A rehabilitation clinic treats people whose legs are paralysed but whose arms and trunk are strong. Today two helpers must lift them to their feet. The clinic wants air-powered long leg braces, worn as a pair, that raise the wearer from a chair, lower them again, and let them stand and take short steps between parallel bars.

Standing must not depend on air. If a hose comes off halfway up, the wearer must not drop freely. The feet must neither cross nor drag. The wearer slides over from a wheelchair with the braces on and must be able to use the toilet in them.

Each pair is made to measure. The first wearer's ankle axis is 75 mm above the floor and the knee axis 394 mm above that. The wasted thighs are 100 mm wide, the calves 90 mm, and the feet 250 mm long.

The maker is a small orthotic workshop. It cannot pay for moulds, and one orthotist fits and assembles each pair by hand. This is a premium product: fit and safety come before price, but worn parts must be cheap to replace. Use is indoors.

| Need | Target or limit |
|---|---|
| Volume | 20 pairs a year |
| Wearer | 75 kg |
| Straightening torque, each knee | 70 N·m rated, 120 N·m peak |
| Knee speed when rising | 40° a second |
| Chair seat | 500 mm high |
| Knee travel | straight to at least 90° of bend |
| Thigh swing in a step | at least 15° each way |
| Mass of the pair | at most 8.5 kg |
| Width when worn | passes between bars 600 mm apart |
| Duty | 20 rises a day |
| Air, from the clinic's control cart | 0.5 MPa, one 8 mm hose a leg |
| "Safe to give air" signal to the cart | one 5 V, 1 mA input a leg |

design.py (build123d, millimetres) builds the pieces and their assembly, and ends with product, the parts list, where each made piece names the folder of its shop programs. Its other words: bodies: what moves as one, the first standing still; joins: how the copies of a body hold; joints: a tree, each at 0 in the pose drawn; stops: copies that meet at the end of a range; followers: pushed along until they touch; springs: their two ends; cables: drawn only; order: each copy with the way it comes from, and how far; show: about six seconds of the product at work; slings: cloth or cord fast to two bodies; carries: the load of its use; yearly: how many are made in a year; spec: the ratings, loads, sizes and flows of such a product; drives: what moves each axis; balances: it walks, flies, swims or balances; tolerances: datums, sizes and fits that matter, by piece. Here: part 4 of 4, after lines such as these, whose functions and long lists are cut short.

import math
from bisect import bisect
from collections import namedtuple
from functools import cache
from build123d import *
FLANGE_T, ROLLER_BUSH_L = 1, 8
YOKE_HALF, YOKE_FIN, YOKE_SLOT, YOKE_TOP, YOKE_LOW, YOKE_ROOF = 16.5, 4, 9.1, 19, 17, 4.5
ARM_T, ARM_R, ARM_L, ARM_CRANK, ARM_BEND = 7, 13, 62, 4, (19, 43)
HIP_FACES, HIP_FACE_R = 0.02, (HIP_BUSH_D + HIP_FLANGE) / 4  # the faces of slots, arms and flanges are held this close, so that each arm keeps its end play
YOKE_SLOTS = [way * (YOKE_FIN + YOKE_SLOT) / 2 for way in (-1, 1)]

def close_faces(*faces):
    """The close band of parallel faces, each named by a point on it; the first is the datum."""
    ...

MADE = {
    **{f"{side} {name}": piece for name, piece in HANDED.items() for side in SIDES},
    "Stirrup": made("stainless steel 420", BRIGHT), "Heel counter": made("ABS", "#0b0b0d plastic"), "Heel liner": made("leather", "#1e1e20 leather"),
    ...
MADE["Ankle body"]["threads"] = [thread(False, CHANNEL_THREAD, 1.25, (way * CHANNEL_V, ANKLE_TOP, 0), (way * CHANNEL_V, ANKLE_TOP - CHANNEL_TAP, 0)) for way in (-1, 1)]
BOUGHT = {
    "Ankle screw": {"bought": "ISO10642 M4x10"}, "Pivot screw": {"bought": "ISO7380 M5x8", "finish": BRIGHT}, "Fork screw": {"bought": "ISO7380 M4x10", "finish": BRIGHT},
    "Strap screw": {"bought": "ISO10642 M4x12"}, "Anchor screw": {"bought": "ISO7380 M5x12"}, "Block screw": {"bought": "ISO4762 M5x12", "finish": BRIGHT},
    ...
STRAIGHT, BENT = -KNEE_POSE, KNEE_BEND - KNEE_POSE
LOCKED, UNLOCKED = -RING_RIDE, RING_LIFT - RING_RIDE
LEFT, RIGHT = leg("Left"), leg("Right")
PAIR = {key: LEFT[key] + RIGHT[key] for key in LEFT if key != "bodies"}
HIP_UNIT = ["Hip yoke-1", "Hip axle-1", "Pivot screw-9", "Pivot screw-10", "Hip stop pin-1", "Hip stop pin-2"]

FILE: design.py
# Air: an outside supply of 0.5 MPa feeds each leg at the open port of its tee. Its valves are closed in their middle, so its stop button traps the air.
# Tee > stub tube > outer muscle, and tee > link tube > elbow > stub tube > inner muscle.
# If a hose or a tube comes off, the valve in each port fitting shuts and the trapped air catches the wearer like a spring; it opens again when the line is back under pressure.
# Screws, nuts, plungers and ankle stops go in with medium thread locker, and the pivots with grease
product = {
    "name": "Pneumatic long leg braces",
    "yearly": 20,
    "pieces": {**{name: {"folder": name.lower().replace(" ", "_"), **piece} for name, piece in MADE.items()}, **BOUGHT},
    "bodies": {**LEFT["bodies"], "hip unit": HIP_UNIT, **RIGHT["bodies"]},
    "joins": PAIR["joins"] + [[pin, "Hip yoke-1", "press"] for pin in ("Hip stop pin-1", "Hip stop pin-2", "Hip axle-1")],
    "joints": PAIR["joints"] + PAIR["slides"],
    "stops": PAIR["stops"],
    "followers": PAIR["followers"],
    "springs": PAIR["springs"],
    "drives": PAIR["drives"],
    "slings": PAIR["slings"],
    # Electrics: the only rail is the outside controller's 5 V sensor supply, 1 mA a leg. Plug > red wire > heel sensor > black wire > plug > the controller's input.
    # The controller fills the muscles only while both heels are loaded. Its solenoid valves and its stop button stand apart with it.
    "cables": PAIR["cables"],
    "balances": True,
    "order": [{"group": "left leg", "steps": LEFT["steps"]}, {"put": ["@left leg"]},
              {"group": "hip unit", "steps": [
                  {"put": ["Hip yoke-1"]}, {"put": ["Hip stop pin-1", "Hip stop pin-2"], "from": [1, 0, 0], "travel": 35},
                  {"group": "left arm", "steps": LEFT["arm"]}, {"put": ["@left arm"], "from": [0, 0, -1], "travel": 40},
                  {"group": "right arm", "steps": RIGHT["arm"]}, {"put": ["@right arm"], "from": [0, 0, -1], "travel": 40},
                  {"put": ["Hip axle-1"], "from": [1, 0, 0], "travel": 36}, {"put": ["Pivot screw-9"], "from": [1, 0, 0], "travel": 10}, {"put": ["Pivot screw-10"], "from": [-1, 0, 0], "travel": 10}]},
              {"put": ["@hip unit"], "from": [-1, 0, 0], "travel": 20}, {"put": ["Arm screw-1"], "from": [0, 1, 0], "travel": 25},
              {"group": "right leg", "steps": RIGHT["steps"]}, {"put": ["@right leg"], "from": [-1, 0, 0], "travel": 40}, {"put": ["Arm screw-2"], "from": [0, 1, 0], "travel": 25}],
    "show": [{"move": dict.fromkeys(PAIR["locks"], UNLOCKED), "seconds": 0.4},
             {"move": {"left knee": 65, "right knee": 65}, "seconds": 1.6},
             {"move": {"left knee": STRAIGHT, "right knee": STRAIGHT, "left ankle": 8, "right ankle": 8}, "seconds": 2.2},
             {"move": dict.fromkeys(PAIR["locks"], LOCKED), "seconds": 0.4},
             {"move": {"left hip": 10, "right hip": -10, "left ankle": 2, "right ankle": 17}, "seconds": 1.2},
             {"move": {"left hip": 0, "right hip": 0, "left ankle": 8, "right ankle": 8}, "seconds": 1}],

    "tolerances": {"Hip yoke": close_faces(*[(x + way * YOKE_SLOT / 2, HIP_FACE_R, 0) for x in YOKE_SLOTS for way in (1, -1)]),
                   "Hip arm": close_faces((0, HIP_FACE_R, 0), (0, HIP_FACE_R, ARM_T)), "Hip bush": close_faces((0, HIP_FACE_R, 0), (0, HIP_FACE_R, -FLANGE_T))},
    "carries": [{"on": ["Left insole-1", "Right insole-1"], "newtons": 750}],  # a wearer of 75 kg
    "spec": {"grams": 6500, "flows": PAIR["flows"], "loads": PAIR["loads"]},
}
